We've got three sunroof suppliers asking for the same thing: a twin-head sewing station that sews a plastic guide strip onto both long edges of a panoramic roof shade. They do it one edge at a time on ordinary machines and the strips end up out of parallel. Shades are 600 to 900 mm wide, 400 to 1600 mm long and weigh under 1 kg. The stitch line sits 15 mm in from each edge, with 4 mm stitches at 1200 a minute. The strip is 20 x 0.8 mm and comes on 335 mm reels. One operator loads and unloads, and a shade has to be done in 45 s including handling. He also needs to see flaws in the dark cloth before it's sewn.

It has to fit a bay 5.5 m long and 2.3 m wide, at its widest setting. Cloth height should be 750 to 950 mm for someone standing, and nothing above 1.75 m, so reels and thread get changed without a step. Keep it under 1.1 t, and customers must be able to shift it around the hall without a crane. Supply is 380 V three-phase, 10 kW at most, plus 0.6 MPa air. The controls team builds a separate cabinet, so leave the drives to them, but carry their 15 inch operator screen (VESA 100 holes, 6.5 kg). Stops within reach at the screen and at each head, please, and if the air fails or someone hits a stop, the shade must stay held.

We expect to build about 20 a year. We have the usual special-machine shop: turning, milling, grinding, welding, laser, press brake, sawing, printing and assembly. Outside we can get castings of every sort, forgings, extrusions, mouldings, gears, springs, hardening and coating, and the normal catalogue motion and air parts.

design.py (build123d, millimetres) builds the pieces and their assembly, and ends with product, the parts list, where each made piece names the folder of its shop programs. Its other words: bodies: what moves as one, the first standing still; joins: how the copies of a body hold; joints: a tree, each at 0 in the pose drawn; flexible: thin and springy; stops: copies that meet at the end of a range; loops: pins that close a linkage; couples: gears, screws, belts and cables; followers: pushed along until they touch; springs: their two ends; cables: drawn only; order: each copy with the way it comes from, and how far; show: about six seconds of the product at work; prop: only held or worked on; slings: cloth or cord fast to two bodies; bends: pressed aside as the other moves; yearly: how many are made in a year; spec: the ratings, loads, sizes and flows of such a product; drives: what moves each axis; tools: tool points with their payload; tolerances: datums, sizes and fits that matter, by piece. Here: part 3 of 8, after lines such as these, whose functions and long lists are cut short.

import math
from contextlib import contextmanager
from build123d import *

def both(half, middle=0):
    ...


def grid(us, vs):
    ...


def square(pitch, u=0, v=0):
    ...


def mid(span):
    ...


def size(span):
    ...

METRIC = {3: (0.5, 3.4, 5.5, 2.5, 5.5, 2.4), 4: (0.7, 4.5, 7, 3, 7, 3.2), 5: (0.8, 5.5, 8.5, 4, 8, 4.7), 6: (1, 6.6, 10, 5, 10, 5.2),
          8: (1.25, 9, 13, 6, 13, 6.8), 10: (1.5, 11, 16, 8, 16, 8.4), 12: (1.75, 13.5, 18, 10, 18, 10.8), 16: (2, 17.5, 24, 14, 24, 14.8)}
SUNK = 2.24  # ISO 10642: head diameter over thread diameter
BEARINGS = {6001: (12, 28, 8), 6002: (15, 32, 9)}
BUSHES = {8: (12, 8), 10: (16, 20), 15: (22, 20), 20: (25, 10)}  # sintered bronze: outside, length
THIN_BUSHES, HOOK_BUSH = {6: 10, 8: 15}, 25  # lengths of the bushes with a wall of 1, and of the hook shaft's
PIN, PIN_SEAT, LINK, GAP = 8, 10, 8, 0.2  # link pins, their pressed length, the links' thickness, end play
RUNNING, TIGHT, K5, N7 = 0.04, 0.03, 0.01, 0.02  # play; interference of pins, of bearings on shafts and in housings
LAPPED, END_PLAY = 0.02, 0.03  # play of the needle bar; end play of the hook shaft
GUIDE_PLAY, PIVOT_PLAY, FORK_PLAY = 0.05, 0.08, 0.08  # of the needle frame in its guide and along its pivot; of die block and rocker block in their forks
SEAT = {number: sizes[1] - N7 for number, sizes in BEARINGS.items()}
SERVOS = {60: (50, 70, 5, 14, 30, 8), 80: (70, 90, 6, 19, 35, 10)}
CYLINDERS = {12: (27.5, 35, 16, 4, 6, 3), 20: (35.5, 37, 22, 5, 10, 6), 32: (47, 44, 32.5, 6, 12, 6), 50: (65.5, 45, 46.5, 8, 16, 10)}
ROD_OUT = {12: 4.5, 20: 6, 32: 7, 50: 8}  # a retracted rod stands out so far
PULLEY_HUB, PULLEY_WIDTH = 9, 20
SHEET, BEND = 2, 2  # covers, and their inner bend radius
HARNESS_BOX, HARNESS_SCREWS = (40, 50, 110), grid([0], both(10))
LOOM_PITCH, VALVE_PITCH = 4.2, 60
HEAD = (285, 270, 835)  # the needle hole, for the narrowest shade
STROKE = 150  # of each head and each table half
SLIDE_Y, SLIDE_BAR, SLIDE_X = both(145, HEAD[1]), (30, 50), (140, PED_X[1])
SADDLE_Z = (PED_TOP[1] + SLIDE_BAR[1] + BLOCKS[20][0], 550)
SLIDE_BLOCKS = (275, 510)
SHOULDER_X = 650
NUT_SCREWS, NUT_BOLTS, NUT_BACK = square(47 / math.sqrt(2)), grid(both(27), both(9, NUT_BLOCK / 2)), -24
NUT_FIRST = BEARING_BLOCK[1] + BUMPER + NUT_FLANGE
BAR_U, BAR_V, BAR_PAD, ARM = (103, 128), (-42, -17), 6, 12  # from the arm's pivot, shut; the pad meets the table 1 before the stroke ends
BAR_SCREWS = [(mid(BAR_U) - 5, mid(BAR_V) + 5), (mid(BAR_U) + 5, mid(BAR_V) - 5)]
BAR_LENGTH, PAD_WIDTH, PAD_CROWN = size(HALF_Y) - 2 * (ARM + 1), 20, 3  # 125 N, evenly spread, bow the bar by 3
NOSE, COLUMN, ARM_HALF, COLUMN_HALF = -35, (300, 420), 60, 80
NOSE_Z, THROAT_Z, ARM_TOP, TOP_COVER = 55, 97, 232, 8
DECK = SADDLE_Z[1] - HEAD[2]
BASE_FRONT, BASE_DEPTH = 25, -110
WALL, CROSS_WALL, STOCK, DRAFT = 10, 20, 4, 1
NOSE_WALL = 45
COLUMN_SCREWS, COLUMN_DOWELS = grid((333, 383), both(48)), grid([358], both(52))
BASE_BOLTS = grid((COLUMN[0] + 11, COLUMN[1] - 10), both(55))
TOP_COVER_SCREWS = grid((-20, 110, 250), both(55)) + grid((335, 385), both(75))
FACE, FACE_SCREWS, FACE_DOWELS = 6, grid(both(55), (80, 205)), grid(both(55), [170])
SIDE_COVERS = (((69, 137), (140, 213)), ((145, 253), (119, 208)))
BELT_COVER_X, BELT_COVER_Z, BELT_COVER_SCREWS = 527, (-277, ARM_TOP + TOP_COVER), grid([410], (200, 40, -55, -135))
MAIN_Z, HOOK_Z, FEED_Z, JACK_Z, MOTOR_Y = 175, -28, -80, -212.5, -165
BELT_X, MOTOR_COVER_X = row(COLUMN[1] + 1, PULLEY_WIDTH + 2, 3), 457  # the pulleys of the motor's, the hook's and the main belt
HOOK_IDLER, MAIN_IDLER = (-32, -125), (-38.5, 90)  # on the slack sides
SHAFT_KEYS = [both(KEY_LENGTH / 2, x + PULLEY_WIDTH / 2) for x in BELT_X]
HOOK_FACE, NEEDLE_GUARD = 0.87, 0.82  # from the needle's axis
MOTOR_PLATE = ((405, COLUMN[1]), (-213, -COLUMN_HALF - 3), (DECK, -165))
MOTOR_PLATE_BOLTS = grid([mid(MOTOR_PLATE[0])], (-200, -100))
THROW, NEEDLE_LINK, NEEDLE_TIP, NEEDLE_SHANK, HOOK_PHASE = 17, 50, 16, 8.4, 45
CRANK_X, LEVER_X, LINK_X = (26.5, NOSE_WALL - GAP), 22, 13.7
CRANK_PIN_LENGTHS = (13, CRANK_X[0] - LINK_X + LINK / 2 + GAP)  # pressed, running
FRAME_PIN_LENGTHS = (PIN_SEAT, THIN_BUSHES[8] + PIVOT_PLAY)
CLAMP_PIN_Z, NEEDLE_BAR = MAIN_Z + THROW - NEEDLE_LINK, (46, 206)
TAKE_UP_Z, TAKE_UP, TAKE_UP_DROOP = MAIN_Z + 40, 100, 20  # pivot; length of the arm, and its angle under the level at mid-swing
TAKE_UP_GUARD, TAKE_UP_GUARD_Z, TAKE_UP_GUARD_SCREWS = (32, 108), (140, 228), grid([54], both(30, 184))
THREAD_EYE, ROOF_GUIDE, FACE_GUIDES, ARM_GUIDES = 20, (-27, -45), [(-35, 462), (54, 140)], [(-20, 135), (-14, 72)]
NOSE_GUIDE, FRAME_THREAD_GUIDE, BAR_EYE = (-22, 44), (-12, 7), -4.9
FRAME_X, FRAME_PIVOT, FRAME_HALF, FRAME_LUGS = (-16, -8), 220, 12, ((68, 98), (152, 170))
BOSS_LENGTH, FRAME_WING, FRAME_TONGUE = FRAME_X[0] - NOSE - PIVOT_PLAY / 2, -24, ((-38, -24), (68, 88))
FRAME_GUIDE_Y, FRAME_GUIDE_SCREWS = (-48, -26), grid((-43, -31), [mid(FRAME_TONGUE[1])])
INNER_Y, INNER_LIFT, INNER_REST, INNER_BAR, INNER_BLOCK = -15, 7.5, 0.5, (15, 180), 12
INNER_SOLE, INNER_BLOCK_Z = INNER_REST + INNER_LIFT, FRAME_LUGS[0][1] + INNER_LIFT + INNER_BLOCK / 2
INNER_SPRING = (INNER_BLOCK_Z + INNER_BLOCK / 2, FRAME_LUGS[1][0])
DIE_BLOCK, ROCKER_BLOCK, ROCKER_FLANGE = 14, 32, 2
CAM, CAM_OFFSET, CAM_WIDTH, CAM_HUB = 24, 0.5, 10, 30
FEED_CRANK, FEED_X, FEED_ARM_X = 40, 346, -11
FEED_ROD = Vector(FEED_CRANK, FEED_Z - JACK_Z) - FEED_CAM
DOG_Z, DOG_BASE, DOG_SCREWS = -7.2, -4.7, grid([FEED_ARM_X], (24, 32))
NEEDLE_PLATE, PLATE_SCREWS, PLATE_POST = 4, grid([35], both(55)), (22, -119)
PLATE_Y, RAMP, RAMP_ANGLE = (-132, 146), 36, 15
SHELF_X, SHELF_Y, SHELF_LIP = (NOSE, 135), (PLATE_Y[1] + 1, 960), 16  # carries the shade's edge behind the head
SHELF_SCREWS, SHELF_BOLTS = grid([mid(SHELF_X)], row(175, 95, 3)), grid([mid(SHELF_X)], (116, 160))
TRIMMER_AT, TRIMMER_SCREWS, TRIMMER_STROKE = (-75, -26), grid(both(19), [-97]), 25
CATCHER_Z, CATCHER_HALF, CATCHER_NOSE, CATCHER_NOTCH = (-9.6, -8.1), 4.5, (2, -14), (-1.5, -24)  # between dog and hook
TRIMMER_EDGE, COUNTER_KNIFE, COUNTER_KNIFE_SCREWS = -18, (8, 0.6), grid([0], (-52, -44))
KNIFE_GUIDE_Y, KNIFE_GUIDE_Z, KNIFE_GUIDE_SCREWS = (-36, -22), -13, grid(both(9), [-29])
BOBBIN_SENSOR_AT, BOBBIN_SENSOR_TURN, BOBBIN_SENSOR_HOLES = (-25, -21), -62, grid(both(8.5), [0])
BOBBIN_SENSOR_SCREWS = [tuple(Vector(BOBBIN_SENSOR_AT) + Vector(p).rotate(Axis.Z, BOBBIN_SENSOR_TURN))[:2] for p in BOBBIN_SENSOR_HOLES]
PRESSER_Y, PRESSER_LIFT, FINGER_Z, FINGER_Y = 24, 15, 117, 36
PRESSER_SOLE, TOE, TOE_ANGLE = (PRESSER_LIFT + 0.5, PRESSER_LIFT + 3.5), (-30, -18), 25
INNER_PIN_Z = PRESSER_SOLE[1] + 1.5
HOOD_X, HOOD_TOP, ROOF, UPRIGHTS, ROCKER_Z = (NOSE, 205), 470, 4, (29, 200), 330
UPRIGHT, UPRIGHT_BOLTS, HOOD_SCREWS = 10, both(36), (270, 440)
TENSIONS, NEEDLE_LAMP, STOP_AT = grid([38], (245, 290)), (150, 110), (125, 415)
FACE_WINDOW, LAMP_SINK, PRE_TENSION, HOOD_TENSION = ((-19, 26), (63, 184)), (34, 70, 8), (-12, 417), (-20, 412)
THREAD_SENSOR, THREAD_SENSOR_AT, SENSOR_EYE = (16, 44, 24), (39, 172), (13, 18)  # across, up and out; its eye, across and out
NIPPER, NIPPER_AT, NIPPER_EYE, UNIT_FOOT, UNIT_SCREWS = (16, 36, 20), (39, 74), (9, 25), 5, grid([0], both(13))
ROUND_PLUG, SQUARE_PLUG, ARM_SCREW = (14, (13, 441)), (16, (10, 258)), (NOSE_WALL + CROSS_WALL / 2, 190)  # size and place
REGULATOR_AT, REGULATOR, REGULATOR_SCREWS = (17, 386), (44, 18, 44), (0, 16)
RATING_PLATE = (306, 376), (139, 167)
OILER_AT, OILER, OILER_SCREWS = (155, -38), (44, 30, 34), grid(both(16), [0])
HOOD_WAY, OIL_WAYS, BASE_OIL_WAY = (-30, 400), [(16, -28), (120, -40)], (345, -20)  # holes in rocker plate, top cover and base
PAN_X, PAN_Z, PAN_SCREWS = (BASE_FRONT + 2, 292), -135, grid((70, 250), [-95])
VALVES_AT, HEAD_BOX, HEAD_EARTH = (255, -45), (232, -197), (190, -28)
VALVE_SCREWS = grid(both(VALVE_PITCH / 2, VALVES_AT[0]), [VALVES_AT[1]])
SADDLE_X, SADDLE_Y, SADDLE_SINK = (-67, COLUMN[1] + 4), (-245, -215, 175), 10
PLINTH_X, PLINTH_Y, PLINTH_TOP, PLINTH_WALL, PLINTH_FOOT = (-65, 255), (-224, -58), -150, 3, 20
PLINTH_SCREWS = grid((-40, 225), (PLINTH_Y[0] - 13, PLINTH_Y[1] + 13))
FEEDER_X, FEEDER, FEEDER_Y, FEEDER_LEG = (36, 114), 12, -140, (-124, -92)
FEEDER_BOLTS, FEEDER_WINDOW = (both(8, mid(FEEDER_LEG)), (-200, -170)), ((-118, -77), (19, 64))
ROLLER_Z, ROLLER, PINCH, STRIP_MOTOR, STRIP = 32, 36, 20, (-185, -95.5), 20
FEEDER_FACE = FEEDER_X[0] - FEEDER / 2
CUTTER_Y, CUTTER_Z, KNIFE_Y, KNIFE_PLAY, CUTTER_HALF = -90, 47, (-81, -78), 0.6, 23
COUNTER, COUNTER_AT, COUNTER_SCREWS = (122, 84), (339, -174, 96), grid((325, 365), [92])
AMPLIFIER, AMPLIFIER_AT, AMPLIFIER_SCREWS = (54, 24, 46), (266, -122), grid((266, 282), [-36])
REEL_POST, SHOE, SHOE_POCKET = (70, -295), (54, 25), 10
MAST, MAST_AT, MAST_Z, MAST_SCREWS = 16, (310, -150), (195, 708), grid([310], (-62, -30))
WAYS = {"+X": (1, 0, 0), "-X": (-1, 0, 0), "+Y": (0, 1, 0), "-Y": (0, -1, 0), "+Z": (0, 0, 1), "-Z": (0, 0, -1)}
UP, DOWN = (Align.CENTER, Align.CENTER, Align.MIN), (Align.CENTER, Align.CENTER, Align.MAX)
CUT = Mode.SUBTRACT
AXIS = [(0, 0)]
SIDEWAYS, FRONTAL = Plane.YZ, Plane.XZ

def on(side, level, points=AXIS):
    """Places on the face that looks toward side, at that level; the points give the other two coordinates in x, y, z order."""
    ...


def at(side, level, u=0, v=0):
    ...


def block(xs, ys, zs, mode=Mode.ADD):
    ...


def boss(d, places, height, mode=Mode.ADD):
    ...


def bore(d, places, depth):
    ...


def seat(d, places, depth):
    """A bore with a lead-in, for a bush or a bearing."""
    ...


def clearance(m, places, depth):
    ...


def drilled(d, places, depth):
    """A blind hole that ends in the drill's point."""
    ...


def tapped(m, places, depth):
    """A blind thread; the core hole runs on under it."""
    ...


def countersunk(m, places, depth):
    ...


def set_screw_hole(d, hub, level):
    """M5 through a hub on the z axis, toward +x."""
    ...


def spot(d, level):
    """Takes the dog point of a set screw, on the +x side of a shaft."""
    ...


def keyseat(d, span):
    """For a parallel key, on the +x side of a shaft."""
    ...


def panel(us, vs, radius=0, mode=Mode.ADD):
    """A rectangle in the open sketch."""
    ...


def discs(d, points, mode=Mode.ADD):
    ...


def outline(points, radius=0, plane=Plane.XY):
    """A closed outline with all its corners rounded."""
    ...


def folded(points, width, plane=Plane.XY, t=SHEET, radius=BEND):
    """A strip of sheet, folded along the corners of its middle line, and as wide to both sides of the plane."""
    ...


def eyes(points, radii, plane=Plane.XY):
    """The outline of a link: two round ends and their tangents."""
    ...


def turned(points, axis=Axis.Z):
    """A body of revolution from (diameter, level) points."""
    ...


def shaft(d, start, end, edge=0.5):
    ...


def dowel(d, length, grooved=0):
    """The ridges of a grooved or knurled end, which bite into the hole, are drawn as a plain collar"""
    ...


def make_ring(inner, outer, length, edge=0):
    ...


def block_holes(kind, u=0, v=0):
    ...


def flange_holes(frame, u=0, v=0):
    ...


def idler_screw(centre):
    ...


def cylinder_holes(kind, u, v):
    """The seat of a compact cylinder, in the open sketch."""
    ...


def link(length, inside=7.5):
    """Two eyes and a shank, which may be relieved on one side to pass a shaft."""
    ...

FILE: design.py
def make_clamp_bar():
    with BuildPart() as piece:
        block(BAR_U, BAR_V, both(BAR_LENGTH / 2))
        tapped(5, on("+Z", BAR_LENGTH / 2, BAR_SCREWS) + on("-Z", -BAR_LENGTH / 2, BAR_SCREWS), 10)
    return piece.part


def make_clamp_pad():
    """Crowned by as much as the bar bows, so that it presses evenly from end to end."""
    top, ends = BAR_V[0], both(BAR_LENGTH / 2 - 5)
    with BuildPart() as piece:
        with BuildSketch(SIDEWAYS.offset(mid(BAR_U))):
            with BuildLine():
                ThreePointArc((top - BAR_PAD, ends[0]), (top - BAR_PAD - PAD_CROWN, 0), (top - BAR_PAD, ends[1]))
                Polyline((top - BAR_PAD, ends[1]), (top, ends[1]), (top, ends[0]), (top - BAR_PAD, ends[0]))
            make_face()
        extrude(amount=PAD_WIDTH / 2, both=True)
    return piece.part


# ---- Head castings: parted at y = 0
def drafted(sketch, half, keep):
    """A side view drawn out to both sides with draft; the edges that stay as cast, which keep picks, are rounded."""
    with BuildPart() as body:
        extrude(sketch, half, both=True, taper=DRAFT)
        fillet([e for face in body.faces().filter_by(Plane.XZ) for e in face.edges() if keep(e.center())], 8)
    return body.part


def room(xs, ys, zs, radius=4):
    with BuildPart() as body:
        block(xs, ys, zs)
        fillet(body.edges(), radius)
    add(body.part)


def cast_arm():
    """The arm as it leaves the sand, with its machining stock."""
    front, rear, top = NOSE - STOCK, COLUMN[1] + STOCK, ARM_TOP + STOCK
    with BuildSketch(FRONTAL) as side:
        Polygon((front, NOSE_Z), (62, NOSE_Z), (80, THROAT_Z), (COLUMN[0] + 10, THROAT_Z), (COLUMN[0] + 10, 10), (rear - 20, 10), (rear - 20, top), (front, top), align=None)
        fillet(side.vertices().sort_by_distance((COLUMN[0], THROAT_Z, 0))[0], 45)
        fillet(side.vertices().filter_by(lambda v: 50 < v.X < 90), 16)
    reach = drafted(side.sketch, ARM_HALF, lambda c: c.Z < THROAT_Z + 5 and NOSE < c.X < COLUMN[0] + 5)
    column = drafted(outline([(COLUMN[0] - 4, -STOCK), (rear, -STOCK), (rear, top), (COLUMN[0] - 4, top)], plane=FRONTAL), COLUMN_HALF, lambda c: c.X < COLUMN[0])
    with BuildPart() as body:
        add(reach)
        add(column)
        fillet(body.edges().filter_by(lambda e: e.length > 100 and abs(e.center().X - COLUMN[0]) < 4 and abs(abs(e.center().Y) - ARM_HALF) < 0.1 and e.center().Z < top - 10), 3)
    return body.part


def arm_core():
    top, half = ARM_TOP + 3 * STOCK, ARM_HALF - WALL
    with BuildPart() as core:
        room((NOSE - 5 * STOCK, NOSE_WALL), both(half), (NOSE_Z + WALL, top), 3)
        room((NOSE_WALL + CROSS_WALL, COLUMN[0] + 30), both(half), (THROAT_Z + WALL, top))
        room((COLUMN[0] + WALL, COLUMN[1] - CROSS_WALL), both(COLUMN_HALF - WALL), (15, top))
        room((335, 380), both(30), (-3 * STOCK, 25))
        room((NOSE - 5 * STOCK, 8), (-21, 12), (NOSE_Z - 6, NOSE_Z + 20))  # needle bar and inner foot
        block(both(6, LEVER_X), (half - 10, ARM_HALF + 2), (118, top - 5))  # take-up lever
        for xs, zs in SIDE_COVERS:
            with BuildSketch(FRONTAL.offset(half - 5)):
                panel((xs[0] + 14, xs[1] - 14), (zs[0] + 10, zs[1] - 10), 8)
            extrude(amount=WALL + 7)
    return core.part


def cover_screws(xs, zs):
    return grid((xs[0] + 7, xs[1] - 7), [mid(zs)])


def rear_bearings(levels):
    places = on("+X", COLUMN[1], grid([0], levels))
    seat(SEAT[6002], places, BEARINGS[6002][2])
    bore(24, places, CROSS_WALL)


def make_head_arm():
    raw, core = cast_arm(), arm_core()
    with BuildPart() as piece:
        add(raw)
        block((NOSE, COLUMN[1]), both(COLUMN_HALF + 1), (0, ARM_TOP), Mode.INTERSECT)
        add(core, mode=CUT)
        seat(BUSHES[15][0], on("-X", NOSE_WALL, [(0, MAIN_Z)]), CROSS_WALL)
        rear_bearings([MAIN_Z])
        bore(6, on("+X", COLUMN[1], [idler_screw(MAIN_IDLER)]), CROSS_WALL)
        drilled(3, on("-X", NOSE, FACE_DOWELS), 8)
        tapped(4, on("-Z", NOSE_Z, [NOSE_GUIDE]), 5.5)
        clearance(6, on("-X", NOSE_WALL, [(0, TAKE_UP_Z)]), CROSS_WALL)
        tapped(4, on("+Y", ARM_HALF, TAKE_UP_GUARD_SCREWS), 10)
        tapped(4, on("+Y", ARM_HALF, ARM_GUIDES), 5.5)
        bore(BUSHES[8][0], on("+Z", NOSE_Z + WALL, [(0, PRESSER_Y)]), WALL + 1)
        clearance(8, on("-Z", 0, COLUMN_SCREWS), 15)
        bore(10, on("-Z", 0, COLUMN_DOWELS), 15)
        tapped(5, on("+Z", ARM_TOP, TOP_COVER_SCREWS) + on("-X", NOSE, FACE_SCREWS), 10)
        for way, k in (("-Y", -1), ("+Y", 1)):
            tapped(5, on(way, k * COLUMN_HALF, BELT_COVER_SCREWS[:2]), 10)
        bore(4, on("-Y", -ARM_HALF, [p for cover in SIDE_COVERS for p in cover_screws(*cover)]), WALL)
        bore(5, on("-Y", -COLUMN_HALF, COUNTER_SCREWS), WALL)
        tapped(4, on("-Y", -ARM_HALF, [ARM_SCREW]), 14)
        with Locations(at("-Y", -ARM_HALF, *ARM_SCREW)):
            Cone(0, SUNK * 4 / 2, SUNK * 4 / 2, align=DOWN, mode=CUT)
    return piece.part


def cast_base():
    front, rear, foot = BASE_FRONT - STOCK, COLUMN[1] + STOCK, DECK - STOCK
    with BuildSketch(FRONTAL) as side:
        Polygon((front, STOCK), (front, BASE_DEPTH), (COLUMN[0] - 1, BASE_DEPTH), (COLUMN[0] - 1, foot), (rear, foot), (rear, STOCK), align=None)
        fillet(side.vertices().sort_by_distance((COLUMN[0], BASE_DEPTH, 0))[0], 4)
    with BuildPart() as body:
        extrude(side.sketch, COLUMN_HALF, both=True, taper=DRAFT)
    return body.part


def base_core():
    half = COLUMN_HALF - WALL
    with BuildPart() as core:
        room((BASE_FRONT + CROSS_WALL, COLUMN[0] - 15), both(half), (BASE_DEPTH - 2 * STOCK, -12))
        room((COLUMN[0] - 40, COLUMN[0] + 50), both(half), (BASE_DEPTH + 14, -12))
        room((COLUMN[0] + CROSS_WALL, COLUMN[1] - CROSS_WALL), both(half), (DECK - 3 * STOCK, -12))
    return core.part


def make_head_base():
    """The bed of the head on its riser; it carries the hook, feed and jack shafts."""
    raw, core = cast_base(), base_core()
    with BuildPart() as piece:
        add(raw)
        block((BASE_FRONT, COLUMN[1]), both(COLUMN_HALF + 1), (DECK, 0), Mode.INTERSECT)
        block((0, BASE_FRONT + CROSS_WALL), both(COLUMN_HALF + 1), (-NEEDLE_PLATE, 1), CUT)
        add(core, mode=CUT)
        seat(BUSHES[10][0], on("-X", BASE_FRONT, [(0, FEED_Z)]) + on("+X", COLUMN[1], [(0, FEED_Z)]), CROSS_WALL)
        seat(BUSHES[15][0], on("-X", BASE_FRONT, [(0, HOOK_Z)]), CROSS_WALL)
        bore(BUSHES[15][0], on("-X", COLUMN[0] - 2, [(0, JACK_Z)]), CROSS_WALL + 2)
        rear_bearings([HOOK_Z, JACK_Z])
        bore(6, on("+X", COLUMN[1], [idler_screw(HOOK_IDLER)]), CROSS_WALL)
        bore(5.5, on("+Z", 0, [BASE_OIL_WAY]), 12)
        bore(8, on("+Z", 0, COLUMN_SCREWS), 12)
        bore(10, on("+Z", 0, COLUMN_DOWELS), 12)
        tapped(8, on("-Z", DECK, BASE_BOLTS), 17)
        tapped(4, on("+Z", -NEEDLE_PLATE, PLATE_SCREWS), 10)
        for way, k in (("-Y", -1), ("+Y", 1)):
            tapped(5, on(way, k * COLUMN_HALF, BELT_COVER_SCREWS[2:]), 10)
            bore(4, on(way, k * COLUMN_HALF, PAN_SCREWS + VALVE_SCREWS * (k < 0)), WALL)
        bore(5, on("-Y", -COLUMN_HALF, [HEAD_EARTH]), WALL)
    return piece.part


def make_dowel():
    return dowel(10, 20)


def saddle_screws():
    """Into the rail blocks, and into the nut block."""
    nut_x = SHOULDER_X - NUT_FIRST - STROKE - HEAD[0]
    return [p for x, y in grid(SLIDE_BLOCKS, SLIDE_Y) for p in block_holes(20, x - HEAD[0], y - HEAD[1])], [(nut_x - z, y) for y, z in NUT_BOLTS]


def make_saddle():
    (x0, x1), (y0, y1, y2), (px, py) = SADDLE_X, SADDLE_Y, REEL_POST
    with BuildPart() as piece:
        with BuildSketch():
            add(outline([(x0, y0), (px - 30, y0), (px - 30, py - 30), (px + 30, py - 30), (px + 30, y0), (260, y0), (260, y1), (x1, y1), (x1, y2), (x0, y2)], 5))
            discs(METRIC[5][1], saddle_screws()[0], CUT)
            discs(METRIC[6][1], saddle_screws()[1] + SHELF_BOLTS, CUT)
            discs(METRIC[8][1], BASE_BOLTS + [REEL_POST], CUT)
            discs(10, MOTOR_PLATE_BOLTS, CUT)  # play to tighten the motor's belt
            discs(5, PLINTH_SCREWS, CUT)
        extrude(amount=size(SADDLE_Z) / 2, both=True)
        bore(15, on("-Z", -size(SADDLE_Z) / 2, BASE_BOLTS + MOTOR_PLATE_BOLTS), SADDLE_SINK)  # these heads pass over the way cover
    return piece.part


# ---- Shafts and belts
def ground_bar(d, xs, spots=(), keys=()):
    """Keyseats and the spots for dog points lie in one line, and time what they carry."""
    with BuildPart() as piece:
        shaft(d, *xs)
        for level in spots:
            spot(d, level)
        for span in keys:
            keyseat(d, span)
    return piece.part


def make_main_shaft():
    return ground_bar(15, (CRANK_X[0], 580), [CRANK_X[0] + 9], SHAFT_KEYS[2:])


def make_jack_shaft():
    return ground_bar(15, (COLUMN[0] - 12, BELT_X[2] + PULLEY_WIDTH + 2), [FEED_X + CAM_WIDTH + 6], SHAFT_KEYS)


def make_hook_shaft():
    """Oil from its bush runs through the drilled end to the hook's race."""
    nose, shoulder, end = 16, BASE_FRONT + 1, BELT_X[1] + PULLEY_WIDTH + 2
    with BuildPart() as piece:
        turned([(0, nose), (9, nose), (10, nose + 0.5), (10, shoulder), (14, shoulder), (15, shoulder + 0.5), (15, end - 0.5), (14, end), (0, end)])
        drilled(2.5, on("-Z", nose), 19)
        bore(2, on("+X", 15 / 2, [(0, nose + 17)]), 15 / 2)
        keyseat(15, SHAFT_KEYS[1])
    return piece.part

def make_feed_shaft():
    return ground_bar(10, (FEED_ARM_X - 5, COLUMN[1] + 11), (FEED_ARM_X, FEED_X - PIN_SEAT / 2))


def make_motor_plate():
    xs, ys, zs = MOTOR_PLATE
    with BuildPart() as piece:
        block(both(size(xs) / 2), ys, zs)
        bore(SERVOS[80][0], on("+X", size(xs) / 2, [(MOTOR_Y, JACK_Z)]), size(xs))
        bore(6, on("+X", size(xs) / 2, flange_holes(80, MOTOR_Y, JACK_Z)), size(xs))
        tapped(8, on("-Z", DECK, [(0, y) for _, y in MOTOR_PLATE_BOLTS]), 17)
        tapped(4, on("+Z", zs[1], [(0, ys[1] - 20)]) + on("-Y", ys[0], [(0, JACK_Z - 20)]), 8)
    return piece.part


def make_handwheel():
    with BuildPart() as piece:
        turned([(15, 0), (34, 0), (34, 18), (102, 18), (110, 22), (110, 52), (102, 58), (84, 58), (78, 51), (15, 51)])
        set_screw_hole(15, 34, 9)
    return piece.part


def folded_box(xs, ys, legs, plane):
    """A floor on the plane with a wall on each side (x low, x high, y low, y high) that has a leg; the walls along x close the corners."""
    t, zone = SHEET, SHEET + BEND
    flat = [(s[0] + zone * bool(a), s[1] - zone * bool(b)) for s, (a, b) in ((xs, legs[:2]), (ys, legs[2:]))]
    with BuildPart() as box:
        for span, across, (a, b), view, way in ((xs, flat[1], legs[:2], FRONTAL, -1), (ys, flat[0], legs[2:], SIDEWAYS, 1)):
            u0, u1 = span[0] + t / 2 * bool(a), span[1] - t / 2 * bool(b)
            add(folded([(u0, a)] * bool(a) + [(u0, t / 2), (u1, t / 2)] + [(u1, b)] * bool(b), size(across), view.offset(way * mid(across))))
        for wall, leg in (((ys[0], ys[0] + t), legs[2]), ((ys[1] - t, ys[1]), legs[3])):
            if leg:
                block(xs, wall, (zone + 1, leg))
    return box.part.moved(plane.location)


def outer_wall(x):
    return Plane((x, 0, 0), x_dir=(0, 0, 1), z_dir=(-1, 0, 0))


def make_belt_cover():
    half, depth = COLUMN_HALF + SHEET, BELT_COVER_X - COLUMN[1]
    with BuildPart() as piece:
        add(folded_box(BELT_COVER_Z, both(half), (depth - 0.5, depth - 0.5, depth + 20, depth + 20), outer_wall(BELT_COVER_X)))
        block((COLUMN[1] - 25, MOTOR_COVER_X), (-half, -COLUMN_HALF), (JACK_Z - 50, MOTOR_PLATE[2][1] + 3), CUT)  # the motor's belt passes here
        bore(24, on("+X", BELT_COVER_X, [(0, MAIN_Z)]), SHEET)
        clearance(5, on("+Y", half, BELT_COVER_SCREWS), 2 * half)
    return piece.part


def make_motor_cover():
    (x0, x1), (y0, y1), (_, top) = MOTOR_PLATE
    x = MOTOR_COVER_X
    with BuildPart() as piece:
        add(folded_box((JACK_Z - 50, top + SHEET), (y0 - SHEET, y1), (x - x1 - 1, x - x0, x - x0, 0), outer_wall(x)))
        clearance(4, on("+Z", top + SHEET, [(mid((x0, x1)), y1 - 20)]) + on("-Y", y0 - SHEET, [(mid((x0, x1)), JACK_Z - 20)]), SHEET)
    return piece.part


def make_oil_pan():
    """Its corners are open."""
    half, low = COLUMN_HALF + SHEET, BASE_DEPTH - PAN_Z - 2
    with BuildPart() as piece:
        add(folded_box(PAN_X, both(half), (low, low, low + 26, low + 26), Plane.XY.offset(PAN_Z)))
        clearance(4, on("+Y", half, PAN_SCREWS), 2 * half)
    return piece.part


def make_drip_mat():
    with BuildPart() as piece:
        Box(size(PAN_X) - 10, 2 * COLUMN_HALF - 6, 3, align=UP)
    return piece.part


# ---- Hook, feed dog and trimmer
def make_hook():
    """Its point passes 0.07 from the needle. Its hub runs on the bush, which is pressed in until that is so; it is timed by its set screw."""
    back = BASE_FRONT - END_PLAY + 0.01
    with BuildPart() as piece:
        turned([(30.2, HOOK_FACE), (36, HOOK_FACE), (36, 16), (20, 16), (20, back), (10, back), (10, 13.2), (30.2, 13.2)])
        extrude(outline([(-2, 19), (3, 14.6), (12, 10), (12, 19)], plane=Plane.XY.offset(HOOK_FACE)), 7, mode=CUT)
        set_screw_hole(10, 20, 20.4)
    return piece.part


def make_bobbin_case():
    """Stays in the hook. Its finger reaches into the needle plate, which keeps it from turning; its guard keeps the needle off the hook's point."""
    with BuildPart() as piece:
        turned([(0, 2), (5, 2), (5, 11.5), (24, 11.5), (24, 2), (30, 2), (30, 13), (0, 13)], Axis.X)
        block((NEEDLE_GUARD, 3), both(3), (12.2, 14.6))
        block((-3, 3), (12.2, 14.5), both(2))
        block((-3, 0.5), (12.2, 18), both(2))
        block((-3, 0.5), (15, 18), (0, -HOOK_Z - 1))
    return piece.part


def make_bobbin():
    """In its cap, which latches on the post; it is drawn out by the latch, toward the table."""
    with BuildPart() as piece:
        turned([(5.04, 2), (23.9, 2), (23.9, 11.5), (5.04, 11.5)], Axis.X)
        block((0.9, 2), both(10), (-7, -3))
    return piece.part


def eccentric(d, hub):
    with BuildPart() as piece:
        boss(CAM - RUNNING, on("+Z", 0, [(CAM_OFFSET, 0)]), CAM_WIDTH)
        boss(CAM_HUB, on("+Z", CAM_WIDTH), hub)
        bore(d, on("-Z", 0), CAM_WIDTH + hub)
        bore(5, on("+Y", CAM_HUB / 2, [(0, CAM_WIDTH + hub - 7)]), CAM_HUB)
    return piece.part


def make_feed_eccentric():
    return eccentric(15, 14)


def make_rocker_eccentric():
    return eccentric(14, 27)


def make_feed_rod():
    with BuildPart() as piece:
        with BuildSketch():
            add(eyes([(0, 0), (FEED_ROD.length, 0)], (9, 7.5)))
            discs(CAM + 12, AXIS)
            discs(CAM, AXIS, CUT)
            discs(PIN, [(FEED_ROD.length, 0)], CUT)
        extrude(amount=LINK / 2, both=True)
    return piece.part


def make_feed_crank():
    with BuildPart() as piece:
        extrude(eyes([(0, 0), (FEED_CRANK, 0)], (11, 8)), PIN_SEAT / 2, both=True)
        bore(10, on("+Z", PIN_SEAT / 2), PIN_SEAT)
        bore(PIN, on("+Z", PIN_SEAT / 2, [(FEED_CRANK, 0)]), PIN_SEAT)
        bore(5, on("-Y", -12), 12)
    return piece.part


def make_feed_arm():
    """Rises behind the hook, so that the way to the bobbin is free."""
    top, (y0, y1) = DOG_Z - FEED_Z, both(8.5, mid([y for _, y in DOG_SCREWS]))
    with BuildPart() as piece:
        extrude(outline([(-11, -11), (11, -11), (11, 2), (y1, 24), (y1, top), (y0, top), (y0, 30), (-2, 11), (-11, 11)], 2, SIDEWAYS), 5, both=True)
        bore(10, on("+X", 5), 10)
        bore(5, on("-Z", -11), 11)
        tapped(3, on("+Z", top, [(0, y) for _, y in DOG_SCREWS]), 7)
    return piece.part


def make_feed_dog():
    """Smooth and flush, as the table moves the cloth: it carries the needle hole along under the inner foot."""
    (x0, x1), tail = both(5, FEED_ARM_X), DOG_SCREWS[1][1] + 5
    with BuildPart() as piece:
        with BuildSketch(Plane.XY.offset(DOG_Z)) as plan:
            Polygon((x0, -11), (4.5, -11), (4.5, 11), (x1, 11), (x1, tail), (x0, tail), align=None)
            fillet(plan.vertices().sort_by_distance((x1, 11, 0))[0], 2.2)
        extrude(amount=DOG_BASE - DOG_Z)
        with BuildSketch(Plane.XY.offset(DOG_Z)):
            panel(both(4.5), both(9), 2)
        extrude(amount=-DOG_Z)
        bore(3.4, on("+Z", 0), -DOG_Z)
        countersunk(3, on("+Z", DOG_BASE, DOG_SCREWS), 3)
    return piece.part


def make_needle_plate():
    """Its front end slopes down, and picks up the edge of the cloth where that droops over the table's side."""
    x1, z = BASE_FRONT + CROSS_WALL - 0.5, -NEEDLE_PLATE / 2
    run, fall = RAMP * math.cos(math.radians(RAMP_ANGLE)), RAMP * math.sin(math.radians(RAMP_ANGLE))
    with BuildPart() as piece:
        side = [(PLATE_Y[0] - run, z - fall), (PLATE_Y[0], z), (PLATE_Y[1], z)]
        add(folded(side, x1 - NOSE, SIDEWAYS.offset(mid((NOSE, x1))), NEEDLE_PLATE, 2 * NEEDLE_PLATE))
        with BuildSketch():
            panel((FEEDER_FACE - 1, x1 + 10), (PLATE_Y[0] - RAMP - 10, CUTTER_Y + CUTTER_HALF + 1), 3)
            panel(both(4.8), both(11.5), 1)
            panel((-3.5, 1), (14.7, 18.7), 0.4)
            discs(METRIC[4][1], PLATE_SCREWS + [PLATE_POST])
            discs(3, TRIMMER_SCREWS + COUNTER_KNIFE_SCREWS + KNIFE_GUIDE_SCREWS + BOBBIN_SENSOR_SCREWS)
        extrude(amount=-RAMP, mode=CUT)
    return piece.part


def make_cloth_shelf():
    """Widens the table beside the seam, level with the needle plate; its far end slopes down."""
    (x0, x1), (y0, y1), z = both(size(SHELF_X) / 2 - SHEET / 2), SHELF_Y, -SHEET / 2
    run, fall = RAMP * math.cos(math.radians(RAMP_ANGLE)), RAMP * math.sin(math.radians(RAMP_ANGLE))
    with BuildPart() as piece:
        add(folded([(x0, -SHELF_LIP), (x0, z), (x1, z), (x1, -SHELF_LIP)], size(SHELF_Y), FRONTAL.offset(-mid(SHELF_Y))))
        add(folded([(y0, z), (y1 + 10, z), (y1 + 10 + run, z - fall)], size(SHELF_X) - 2 * (SHEET + BEND), SIDEWAYS))
        clearance(5, on("+Z", 0, [(0, y) for _, y in SHELF_SCREWS]), SHEET)
    return piece.part


def make_shelf_bracket():
    (y0, y1), tip = both(32, mid([y for _, y in SHELF_BOLTS])), SHELF_SCREWS[-1][1] + 20
    with BuildPart() as piece:
        side = [(y0, DECK), (y1, DECK), (y1, -75), (tip, -45), (tip, -SHEET), (SHELF_Y[0] + 8, -SHEET), (y0, -45)]
        extrude(outline(side, 3, SIDEWAYS), FEEDER / 2, both=True)
        tapped(6, on("-Z", DECK, [(0, y) for _, y in SHELF_BOLTS]), 17)
        tapped(5, on("+Z", -SHEET, [(0, y) for _, y in SHELF_SCREWS]), 12)
    return piece.part


def make_bobbin_sensor():
    """Hangs under the needle plate, beside the bobbin's way out; its lens looks at the bobbin's flange."""
    top = -NEEDLE_PLATE
    with BuildPart() as piece:
        block(both(12), both(4), (top - 2.5, top))
        block(both(4), both(4), (HOOK_Z - 5, top))
        boss(5, on("+Y", 4, [(0, HOOK_Z)]), 4)
        clearance(3, on("+Z", top, BOBBIN_SENSOR_HOLES), 2.5)
    return piece.part


def make_trimmer_bracket():
    y, z = TRIMMER_AT
    with BuildPart() as piece:
        add(folded([(y - 32, -NEEDLE_PLATE - 1.5), (y + 1.5, -NEEDLE_PLATE - 1.5), (y + 1.5, z - 14)], 48, SIDEWAYS, 3, 3))
        with BuildSketch(FRONTAL.offset(-y)):
            discs(CYLINDERS[12][4] + 2, [(0, z)])
            discs(METRIC[4][1], square(CYLINDERS[12][2], 0, z))
        extrude(amount=-3, mode=CUT)
        clearance(3, on("+Z", -NEEDLE_PLATE, TRIMMER_SCREWS), 3)
    return piece.part


def make_trimmer_knife(stock=0):
    """The catcher: its nose parts the loop on the hook, and on the way back its notch draws a tail of both threads out to the counter-knife."""
    y, z, w, (nx, ny) = TRIMMER_AT[0] + ROD_OUT[12], TRIMMER_AT[1], CATCHER_HALF, CATCHER_NOTCH
    with BuildPart() as piece:
        with BuildSketch(Plane.XY.offset(CATCHER_Z[0])):
            Polygon((w, y), (w, ny + 4), CATCHER_NOSE, (-w, ny + 3), (-w, y), align=None)
            with Locations((nx - w, ny)):
                SlotCenterToCenter(2 * w, 4.4, mode=CUT)
        extrude(amount=size(CATCHER_Z) + stock)
        block(both(w), (y, y + 5), (z - 5, CATCHER_Z[0]))
        bore(3.8, on("+Y", y + 5, [(0, z)]), 5)  # play to lay the blade flat in its guide
    return piece.part


def make_counter_knife():
    """A leaf with a bevelled edge; it is drawn 0.3 into the catcher, on which it presses."""
    (width, t), top, edge = COUNTER_KNIFE, -NEEDLE_PLATE, CATCHER_Z[1] - 0.3
    root, knee = COUNTER_KNIFE_SCREWS[0][1] - 4, COUNTER_KNIFE_SCREWS[1][1] + 4
    with BuildPart() as piece:
        side = [(root, top - t), (knee, top - t), (TRIMMER_EDGE, edge), (TRIMMER_EDGE - 1.5, edge + t + 0.25), (knee, top), (root, top)]
        extrude(outline(side, plane=SIDEWAYS), width / 2, both=True)
        clearance(3, on("+Z", top, COUNTER_KNIFE_SCREWS), t)
    return piece.part


def make_knife_guide():
    """The catcher slides in its groove, and is pressed onto the groove's floor by the counter-knife."""
    with BuildPart() as piece:
        block(both(13), KNIFE_GUIDE_Y, (KNIFE_GUIDE_Z, -NEEDLE_PLATE))
        block(both(CATCHER_HALF + 0.05), KNIFE_GUIDE_Y, (CATCHER_Z[0] - END_PLAY, 0), CUT)
        clearance(3, on("+Z", -NEEDLE_PLATE, KNIFE_GUIDE_SCREWS), -KNIFE_GUIDE_Z)
    return piece.part


# ---- Needle drive
def make_needle_crank():
    with BuildPart() as piece:
        turned([(15, 0), (55, 0), (56, 0.5), (56, size(CRANK_X) - 0.5), (55, size(CRANK_X)), (15, size(CRANK_X))])
        bore(PIN, on("-Z", 0, [(-THROW, 0)]), size(CRANK_X))
        set_screw_hole(15, 56, 9)
    return piece.part


def long_pin(seat, run, d=PIN):
    with BuildPart() as piece:
        turned([(0, -seat), (PIN - 1, -seat), (d + TIGHT, 0.8 - seat), (d + TIGHT, -0.4), (d - RUNNING, 0), (d - RUNNING, run), (11, run), (11, run + 2.5), (0, run + 2.5)])
    return piece.part


def make_crank_pin(d=PIN):
    return long_pin(*CRANK_PIN_LENGTHS, d)


def make_frame_pin(d=PIN):
    return long_pin(*FRAME_PIN_LENGTHS, d)


def make_needle_link():
    return link(NEEDLE_LINK)


def make_take_up_lever():
    """A bell crank: a die block on the crank pin slides in the slot of its hanging arm, so the thread eye sinks slowly and rises fast."""
    eye, crank = tuple(Vector(TAKE_UP, 0).rotate(Axis.Z, 90 - TAKE_UP_DROOP))[:2], TAKE_UP_Z - MAIN_Z
    with BuildPart() as piece:
        with BuildSketch() as plan:
            add(eyes([(0, 0), (crank + THROW + 4, 0)], (11, 11)))
            add(eyes([(0, 0), eye], (11, 3.5)))
            fillet(plan.vertices().sort_by_distance((15, 11, 0))[0], 6.5)
            discs(BUSHES[8][0], AXIS, CUT)
            discs(2.5, [eye], CUT)
            panel(both(THROW + DIE_BLOCK / 2 + 1.5, crank), both(DIE_BLOCK / 2), 2.2, CUT)
        extrude(amount=LINK / 2, both=True)
    return piece.part


def make_die_block():
    with BuildPart() as piece:
        with BuildSketch():
            RectangleRounded(DIE_BLOCK, DIE_BLOCK - FORK_PLAY, 2.2)
            discs(PIN, AXIS, CUT)
        extrude(amount=LINK / 2, both=True)
    return piece.part


def make_rocker_block():
    """The eccentric turns in it, and it slides in the fork of the needle frame; its flange lies between fork and hub."""
    body = CAM_WIDTH - GAP - ROCKER_FLANGE
    with BuildPart() as piece:
        block(both(ROCKER_BLOCK / 2), both((ROCKER_BLOCK - FORK_PLAY) / 2), (0, body))
        block(both(ROCKER_BLOCK / 2), both(ROCKER_BLOCK / 2 + 3), (body, body + ROCKER_FLANGE))
        bore(CAM, on("-Z", 0), CAM_WIDTH)
    return piece.part


def make_take_up_guard():
    (x, y), wall = TAKE_UP_GUARD, ARM_HALF + SHEET / 2
    with BuildPart() as piece:
        add(folded([(x + 30, wall), (x, wall), (x, y), (x - 24, y)], size(TAKE_UP_GUARD_Z)))
        clearance(4, on("+Y", ARM_HALF + SHEET, [(u, z - mid(TAKE_UP_GUARD_Z)) for u, z in TAKE_UP_GUARD_SCREWS]), SHEET)
    return piece.part


def make_thread_guide():
    with BuildPart() as piece:
        turned([(0, -4), (4, -4), (4, 0), (7, 0), (7, 2), (1.6, 2), (1.6, THREAD_EYE - 4), (0, THREAD_EYE - 4)])
        boss(9, [at("+X", -0.9, 0, THREAD_EYE)], 1.8)
        bore(6, [at("+X", 1, 0, THREAD_EYE)], 2)
    return piece.part


def make_pivot_boss():
    with BuildPart() as piece:
        turned([(6, 0), (14, 0), (16, 1), (16, BOSS_LENGTH), (PIN, BOSS_LENGTH), (PIN, BOSS_LENGTH - PIN_SEAT - 0.5), (6, BOSS_LENGTH - PIN_SEAT - 0.5)])
    return piece.part


def make_needle_frame():
    """Carries the bushes of the needle bar and the inner foot's bar. It rocks on its pivot, and its tongue runs in a guide."""
    top, (low, high), fork = ROCKER_Z + ROCKER_BLOCK / 2 + 2, (FRAME_LUGS[0][0], FRAME_LUGS[1][1]), ROCKER_BLOCK / 2
    (tip, _), (_, tongue) = FRAME_TONGUE
    with BuildPart() as piece:
        with BuildSketch(SIDEWAYS.offset(FRAME_X[0])) as side:
            neck = [(FRAME_HALF, ROCKER_Z - 50), (fork + 7, ROCKER_Z - 28), (fork + 7, top)]
            wing = [(-FRAME_HALF, high + 20), (FRAME_WING, high), (FRAME_WING, tongue), (tip, tongue), (tip, low)]
            Polygon((FRAME_HALF, low), *neck, *[(-y, z) for y, z in neck[::-1]], *wing, align=None)
            fillet(side.vertices().sort_by_distance((FRAME_WING, tongue, 0))[0], 6.5)
            panel(both(fork), (ROCKER_Z - fork - 8, top + 20), 6.5, CUT)
        extrude(amount=size(FRAME_X))
        boss(18, on("+X", FRAME_X[0], [(0, FRAME_PIVOT)]), THIN_BUSHES[8])
        bore(10, on("-X", FRAME_X[0], [(0, FRAME_PIVOT)]), THIN_BUSHES[8])
        for zs in FRAME_LUGS:
            block((FRAME_X[1], 6.5), (INNER_Y - 6, FRAME_HALF), zs)
            bore(10, on("-Z", zs[0]), size(zs))
            bore(8, on("-Z", zs[0], [(0, INNER_Y)]), size(zs))
        tapped(4, on("-Z", low, [FRAME_THREAD_GUIDE]), 5.5)
    return piece.part


def make_frame_guide():
    """Holds the lower end of the needle frame to the hook."""
    zs = both(size(FRAME_TONGUE[1]) / 2)
    with BuildPart() as piece:
        block((NOSE, FRAME_X[1] + 6), FRAME_GUIDE_Y, zs)
        with BuildSketch(Plane.XY.offset(zs[0])):
            panel(both((size(FRAME_X) + GUIDE_PLAY) / 2, mid(FRAME_X)), (FRAME_TONGUE[0][0] - 4.5, 0), 3.2)
        extrude(amount=size(zs), mode=CUT)
        tapped(5, on("-X", NOSE, [(y, 0) for y, _ in FRAME_GUIDE_SCREWS]), 10)
    return piece.part


def make_needle_bar():
    with BuildPart() as piece:
        shaft(8 - LAPPED, *NEEDLE_BAR)
        drilled(2.1, on("-Z", NEEDLE_BAR[0]), NEEDLE_SHANK)
        bore(3, on("+X", 4, [(0, NEEDLE_BAR[0] + 5)]), 4)
    return piece.part


def make_needle_bar_guide():
    """Sprung onto the bar's end; it leads the thread down the needle's long groove, on the side away from the hook."""
    with BuildPart() as piece:
        with BuildSketch():
            add(eyes([(0, 0), (BAR_EYE, 0)], (4.7, 0.95)))
            discs(8 - LAPPED - TIGHT, AXIS, CUT)
            discs(1, [(BAR_EYE, 0)], CUT)
        extrude(amount=3)
    return piece.part


def make_needle():
    with BuildPart() as piece:
        turned([(0, NEEDLE_TIP), (1.6, NEEDLE_TIP + 4), (1.6, NEEDLE_BAR[0] - 1), (2, NEEDLE_BAR[0]), (2, NEEDLE_BAR[0] + NEEDLE_SHANK), (0, NEEDLE_BAR[0] + NEEDLE_SHANK)])
        bore(0.6, on("+X", 1, [(0, NEEDLE_TIP + 4.5)]), 2)
    return piece.part


def make_needle_bar_clamp():
    with BuildPart() as piece:
        block((-7, LINK_X - LINK / 2 - GAP), both(9), both(7))
        boss(PIN - RUNNING, on("+X", LINK_X - LINK / 2 - GAP), LINK)
        bore(8, on("+Z", 7), 14)
        bore(5, on("+Y", 9), 18)
    return piece.part


def make_inner_foot():
    """Travels with the needle and presses the strip on the dog; both its ends slope up."""
    (y0, y1), z = both(5, INNER_Y), INNER_SOLE
    with BuildPart() as piece:
        with BuildSketch(SIDEWAYS) as side:
            Polygon((y0, z + 5), (y1, z), (4, z), (10, z + 3.5), (10, z + 5), (6.5, z + 2.5), (y1, z + 2.5), (y1, z + 22), (y0, z + 22), align=None)
            fillet([side.vertices().sort_by_distance((y, z + 2.5, 0))[0] for y in (y1, 6.5)], 3.2)
        extrude(amount=5, both=True)
        bore(2.8, on("-Z", z), 2.5)
        drilled(6, on("+Z", z + 22, [(0, INNER_Y)]), z + 22 - INNER_BAR[0])
        bore(3, on("+X", 5, [(INNER_Y, INNER_PIN_Z)]), 10)
    return piece.part


def make_inner_bar():
    with BuildPart() as piece:
        shaft(6 - END_PLAY, *INNER_BAR)
        bore(3, on("+X", 3, [(0, INNER_PIN_Z)]), 6)
    return piece.part


def make_inner_bar_block():
    """Seat of the spring and lower stop; its back slides on the needle frame, and keeps the foot from turning."""
    with BuildPart() as piece:
        block((FRAME_X[1] + 0.05, 5.5), (FRAME_WING - INNER_Y, 5.5), both(INNER_BLOCK / 2))
        bore(6, on("+Z", INNER_BLOCK / 2), INNER_BLOCK)
        bore(5, on("-Y", FRAME_WING - INNER_Y), INNER_Y - FRAME_WING)
    return piece.part


def make_inner_spring():
    return make_ring(8.4 - 2 * 0.7, 8.4, size(INNER_SPRING))


def make_presser_bar():
    top = HOOD_TOP - ROD_OUT[32]
    with BuildPart() as piece:
        turned([(0, 25), (7, 25), (8 - RUNNING, 25.5), (8 - RUNNING, top), (4.6, top), (4.6, top + 2), (6, top + 2), (6, top + 9.3), (4.6, top + 10), (0, top + 10)])
    return piece.part


def make_presser_foot():
    """Its toes are turned up toward the arriving work, and its sole is coated with PTFE."""
    (sole, top), (tip, heel), (y0, y1) = PRESSER_SOLE, TOE, both(9, PRESSER_Y)
    rise = size(TOE) * math.tan(math.radians(TOE_ANGLE))
    with BuildPart() as piece:
        with BuildSketch(SIDEWAYS) as side:
            Polygon((tip, sole + rise), (heel, sole), (y1, sole), (y1, sole + 24), (y0, sole + 24), (y0, top), (heel, top), (tip, top + rise), align=None)
            fillet([side.vertices().sort_by_distance((y, top, 0))[0] for y in (y0, heel)], 3.2)
        extrude(amount=11, both=True)
        with BuildSketch(Plane.XY.offset(sole)):
            panel(both(6), (tip - 10, 13), 3.2)
        extrude(amount=24, mode=CUT)
        bore(8, on("+Z", sole + 24, [(0, PRESSER_Y)]), 24)
        bore(5, on("+Y", y1, [(0, 33)]), 9)
    return piece.part


def make_presser_guide():
    """Its tongue runs in the face plate, and keeps the foot from turning."""
    with BuildPart() as piece:
        with BuildSketch() as plan:
            Polygon((8, PRESSER_Y - 8), (8, FINGER_Y + 3), (NOSE - 5, FINGER_Y + 3), (NOSE - 5, FINGER_Y - 3), (-9, FINGER_Y - 3), (-9, PRESSER_Y - 8), align=None)
            fillet(plan.vertices().sort_by_distance((-9, FINGER_Y - 3, 0))[0], 3.2)
            discs(8, [(0, PRESSER_Y)], CUT)
        extrude(amount=5, both=True)
        bore(5, on("-X", -9, [(PRESSER_Y, 0)]), 9)
    return piece.part


# ---- Covers of the head
def face_unit_screws(centre):
    return [(centre[0] + y, centre[1] + z) for y, z in UNIT_SCREWS]


def make_face_plate():
    y, z = NEEDLE_LAMP
    with BuildPart() as piece:
        with BuildSketch(SIDEWAYS):
            add(outline([(-ARM_HALF, NOSE_Z), (ARM_HALF, NOSE_Z), (ARM_HALF, z - 14), (y + 14, z - 14), (y + 14, z + 14), (ARM_HALF, z + 14), (ARM_HALF, HOOD_TOP), (-ARM_HALF, HOOD_TOP)], 5))
            panel(both(3.2, FINGER_Y), (FINGER_Z - PRESSER_LIFT - 7, FINGER_Z + 7), 0.5, CUT)
            discs(METRIC[5][1], FACE_SCREWS + FRAME_GUIDE_SCREWS + [NEEDLE_LAMP], CUT)
            discs(3, FACE_DOWELS, CUT)
            discs(METRIC[6][1], [(0, FRAME_PIVOT)], CUT)
            discs(6, TENSIONS + [PRE_TENSION], CUT)
            panel(*FACE_WINDOW, 8, CUT)  # the needle frame and the presser bar are set and oiled through it
            discs(4, face_unit_screws(THREAD_SENSOR_AT) + face_unit_screws(NIPPER_AT), CUT)
            discs(4, FACE_GUIDES, CUT)
        extrude(amount=FACE / 2, both=True)
    return piece.part


def make_thread_tension():
    with BuildPart() as piece:
        turned([(0, -6), (6, -6), (6, 0), (12, 0), (12, 4), (24, 5), (20, 7), (24, 9), (16, 10), (11, 24), (18, 24), (18, 33), (6, 34), (6, 38), (0, 38)])
        block((-17, -5), both(0.4), (2, 2.8))  # check spring
        boss(5, on("+Z", 2, [(-19, 0)]), 0.8)
        bore(3.4, on("+Z", 2.8, [(-19, 0)]), 0.8)
    return piece.part


def make_pre_tension():
    with BuildPart() as piece:
        turned([(0, -11), (6, -11), (6, 0), (12, 0), (12, 4), (20, 5), (16, 7), (20, 9), (12, 10), (9, 17), (15, 17), (15, 23), (0, 24)])
    return piece.part


def face_unit(sizes):
    """A small housing on a foot with two screw holes; it stands out from x = 0 toward -x."""
    width, height, depth = sizes
    with BuildSketch(SIDEWAYS) as plan:
        RectangleRounded(width, height, 3)
    extrude(plan.sketch, -UNIT_FOOT)
    block((-depth, 0), both(width / 2), both(8.5))
    clearance(4, on("+X", 0, UNIT_SCREWS), UNIT_FOOT)


def make_thread_sensor():
    """The needle thread runs through its ceramic eye, and a piezo element feels it pull at each stitch."""
    y, out = SENSOR_EYE
    with BuildPart() as piece:
        face_unit(THREAD_SENSOR)
        boss(12, on("+Z", -3, [(-out, y)]), 6)
        block(both(4, -out), (0, y), both(3))
        bore(5, on("+Z", 3, [(-out, y)]), 6)
    return piece.part


def make_thread_nipper():
    """A magnet shuts its two discs on the needle thread, and holds the tail during the first stitch."""
    depth = NIPPER[2]
    with BuildPart() as piece:
        face_unit(NIPPER)
        for d, level, length in ((16, 0, 4), (5, 4, 2), (16, 6, 3), (8, 9, 4)):
            boss(d, on("-X", -depth - level, [(NIPPER_EYE[0] - 4, 0)]), length)
    return piece.part


def make_lamp_sink():
    """The finned foot of the needle lamp."""
    width, height, depth = LAMP_SINK
    with BuildPart() as piece:
        with BuildSketch(SIDEWAYS):
            RectangleRounded(width, height, 4)
            discs(METRIC[5][1], AXIS, CUT)
        extrude(amount=-depth)
        for z in (*both(12), *both(20), *both(28)):
            block((-depth, -3), both(width), both(2, z), CUT)
    return piece.part


def make_needle_lamp():
    with BuildPart() as piece:
        turned([(5, 0), (50, 0), (52, 4), (52, 34), (44, 46), (24, 52), (0, 53), (0, 9), (5, 9)])
    return piece.part


def make_top_cover():
    x = COLUMN[0] - 4
    with BuildPart() as piece:
        with BuildSketch():
            half = [(NOSE, 16), (NOSE, ARM_HALF), (x, ARM_HALF), (x, COLUMN_HALF - 0.3), (COLUMN[1], COLUMN_HALF - 0.3)]
            add(outline([(-4, 16), *half, *[(u, -v) for u, v in half[::-1]], (-4, -16)], 2))
            discs(METRIC[5][1], TOP_COVER_SCREWS + grid(UPRIGHTS, UPRIGHT_BOLTS), CUT)
            discs(BUSHES[8][0], [(0, PRESSER_Y)], CUT)
            discs(6, MAST_SCREWS, CUT)
            discs(9, OIL_WAYS, CUT)
            discs(4, AMPLIFIER_SCREWS, CUT)
        extrude(amount=TOP_COVER / 2, both=True)
    return piece.part


def upright(with_motor):
    zs = (ARM_TOP + TOP_COVER, HOOD_TOP - ROOF)
    with BuildPart() as piece:
        block(both(UPRIGHT / 2), both(ARM_HALF), zs)
        bore(SERVOS[60][0] if with_motor else 36, on("+X", UPRIGHT / 2, [(0, ROCKER_Z)]), UPRIGHT)
        if with_motor:
            bore(5, on("+X", UPRIGHT / 2, flange_holes(60, 0, ROCKER_Z)), UPRIGHT)
            bore(20, on("+X", UPRIGHT / 2, [HOOD_WAY]), UPRIGHT)
        tapped(5, on("-Z", zs[0], grid([0], UPRIGHT_BOLTS)) + on("+Z", zs[1], grid([0], UPRIGHT_BOLTS)), 10)
        tapped(4, on("-Y", -ARM_HALF, grid([0], HOOD_SCREWS)) + on("+Y", ARM_HALF, grid([0], HOOD_SCREWS)), 10)
    return piece.part


def make_rocker_plate():
    return upright(True)


def make_hood_end():
    return upright(False)


def make_hood_roof():
    with BuildPart() as piece:
        with BuildSketch():
            panel(HOOD_X, both(ARM_HALF), 2)
            discs(METRIC[5][1], grid(UPRIGHTS, UPRIGHT_BOLTS), CUT)
            cylinder_holes(32, 0, PRESSER_Y)
            discs(4, [ROOF_GUIDE], CUT)
            discs(17, [OILER_AT], CUT)
            discs(METRIC[4][1], [(OILER_AT[0] + x, OILER_AT[1] + y) for x, y in OILER_SCREWS], CUT)
        extrude(amount=ROOF / 2, both=True)
    return piece.part


def make_oiler():
    """Hangs under the roof and is filled through it."""
    with BuildPart() as piece:
        with BuildSketch():
            RectangleRounded(*OILER[:2], 5)
        extrude(amount=-OILER[2])
        boss(16, on("+Z", 0), ROOF + 4)
        bore(4, on("+Z", 0, OILER_SCREWS), 8)
    return piece.part


def hood_side(with_stop):
    with BuildPart() as piece:
        with BuildSketch(FRONTAL):
            panel(HOOD_X, (ARM_TOP + TOP_COVER, HOOD_TOP), 3)
            discs(METRIC[4][1], grid(UPRIGHTS, HOOD_SCREWS), CUT)
            if with_stop:
                discs(22.3, [STOP_AT], CUT)
            else:
                (d, centre), (side, (x, z)) = ROUND_PLUG, SQUARE_PLUG
                discs(d, [centre], CUT)
                discs(METRIC[6][1], [HOOD_TENSION], CUT)
                panel(both(side / 2, x), both(side / 2, z), 1, CUT)
                discs(METRIC[4][1], grid(REGULATOR_SCREWS, REGULATOR_AT[1:]), CUT)
        extrude(amount=SHEET / 2, both=True)
    return piece.part


def make_hood_front():
    return hood_side(False)


def make_hood_back():
    return hood_side(True)


def make_round_plug():
    d = ROUND_PLUG[0] + 0.2
    with BuildPart() as piece:
        turned([(0, -SHEET - 1), (d, -SHEET - 1), (d, 0), (d + 6, 0), (d + 4, 2), (0, 2)])
    return piece.part


def make_square_plug():
    side = SQUARE_PLUG[0] + 0.2
    with BuildPart() as piece:
        for width, height in ((side, -SHEET - 1), (side + 6, 2)):
            with BuildSketch():
                RectangleRounded(width, width, 1.1)
            extrude(amount=height)
    return piece.part


def regulator_screws():
    return on("+Y", 0, grid([x - REGULATOR_AT[0] for x in REGULATOR_SCREWS], [0]))


def make_foot_regulator():
    """Sets the presser foot's force; its gauge sits in the middle of its fluted knob."""
    length, depth, height = REGULATOR
    with BuildPart() as piece:
        block(both(length / 2), (-depth, 0), both(height / 2))
        fillet(piece.edges().filter_by(Axis.Y), 4)
        with BuildSketch(FRONTAL.offset(depth)):
            Circle(31)
            with PolarLocations(34, 8):
                Circle(7, mode=CUT)
        extrude(amount=14)
        bore(42, on("-Y", -depth - 14), 4)
        boss(8, on("-Y", -depth - 10), 3)
        block((0, 18), (-depth - 12, -depth - 10), both(1))  # pointer
        bore(4, regulator_screws(), 9)
    return piece.part


def make_rating_plate():
    with BuildPart() as piece:
        with BuildSketch(FRONTAL):
            panel(*RATING_PLATE, 8)
        extrude(amount=1)
    return piece.part


def make_stop_button():
    with BuildPart() as piece:
        turned([(0, -32), (20, -32), (20, -14), (22, -14), (22, 0), (29, 0), (29, 8), (20, 8), (20, 18), (40, 20), (40, 28), (26, 33), (0, 34)])
    return piece.part


def make_button_nut():
    return make_ring(22, 29, 6)


def side_cover(k):
    with BuildPart() as piece:
        with BuildSketch(FRONTAL):
            panel(*SIDE_COVERS[k], 14)
            discs(METRIC[4][1], cover_screws(*SIDE_COVERS[k]), CUT)
        extrude(amount=2.5, both=True)
    return piece.part


def make_small_side_cover():
    return side_cover(0)


def make_large_side_cover():
    return side_cover(1)


def make_valve_island():
    with BuildPart() as piece:
        block(both(36), (-8, 0), both(24))
        for x in (-16, 0, 16):
            block(both(7, x), (-42, -8), both(28))
            boss(10, on("-Y", -42, grid([x], both(10))), 8)
        clearance(4, on("-Y", -8, grid(both(VALVE_PITCH / 2), [0])), 8)
    return piece.part


# ---- Strip feeder
def plinth_bolts():
    return [(x, y) for x, ys in zip(FEEDER_X, FEEDER_BOLTS) for y in ys] + [PLATE_POST]

def make_plinth():
    t, zone = PLINTH_WALL, 2 * PLINTH_WALL
    (x0, x1), (y0, y1), top, foot = both(size(PLINTH_X) / 2 - t / 2, mid(PLINTH_X)), both(size(PLINTH_Y) / 2 - t / 2, mid(PLINTH_Y)), PLINTH_TOP - t / 2, DECK + t / 2
    with BuildPart() as piece:
        hat = [(y0 - PLINTH_FOOT, foot), (y0, foot), (y0, top), (y1, top), (y1, foot), (y1 + PLINTH_FOOT, foot)]
        add(folded(hat, size(PLINTH_X) - 2 * zone, SIDEWAYS.offset(mid(PLINTH_X)), t, t))
        add(folded([(x0, DECK + 1), (x0, top), (x1, top), (x1, DECK + 1)], size(PLINTH_Y) - 2 * zone, FRONTAL.offset(-mid(PLINTH_Y)), t, t))
        for y in (y0, y1):
            block(PLINTH_X, both(t / 2, y), (DECK + zone + 1, PLINTH_TOP - zone - 1))
        clearance(5, on("+Z", DECK + t, PLINTH_SCREWS), t)
        clearance(6, on("+Z", PLINTH_TOP, plinth_bolts()), t)
        clearance(4, on("+Z", PLINTH_TOP, [(HEAD_BOX[0] + x, HEAD_BOX[1] + y) for x, y in HARNESS_SCREWS]), t)
    return piece.part


def make_plate_post():
    with BuildPart() as piece:
        block(both(FEEDER / 2), both(10), (PLINTH_TOP, -NEEDLE_PLATE))
        tapped(6, on("-Z", PLINTH_TOP), 13)
        tapped(4, on("+Z", -NEEDLE_PLATE), 10)
    return piece.part


def feeder_holes(side, bolts):
    bore(22, on("+X", FEEDER / 2, [(FEEDER_Y, ROLLER_Z)]), FEEDER)
    seat(SEAT[6001], on(side, FEEDER / 2 * WAYS[side][0], [(FEEDER_Y, ROLLER_Z)]), BEARINGS[6001][2])
    tapped(6, on("-Z", PLINTH_TOP, grid([0], bolts)), 13)
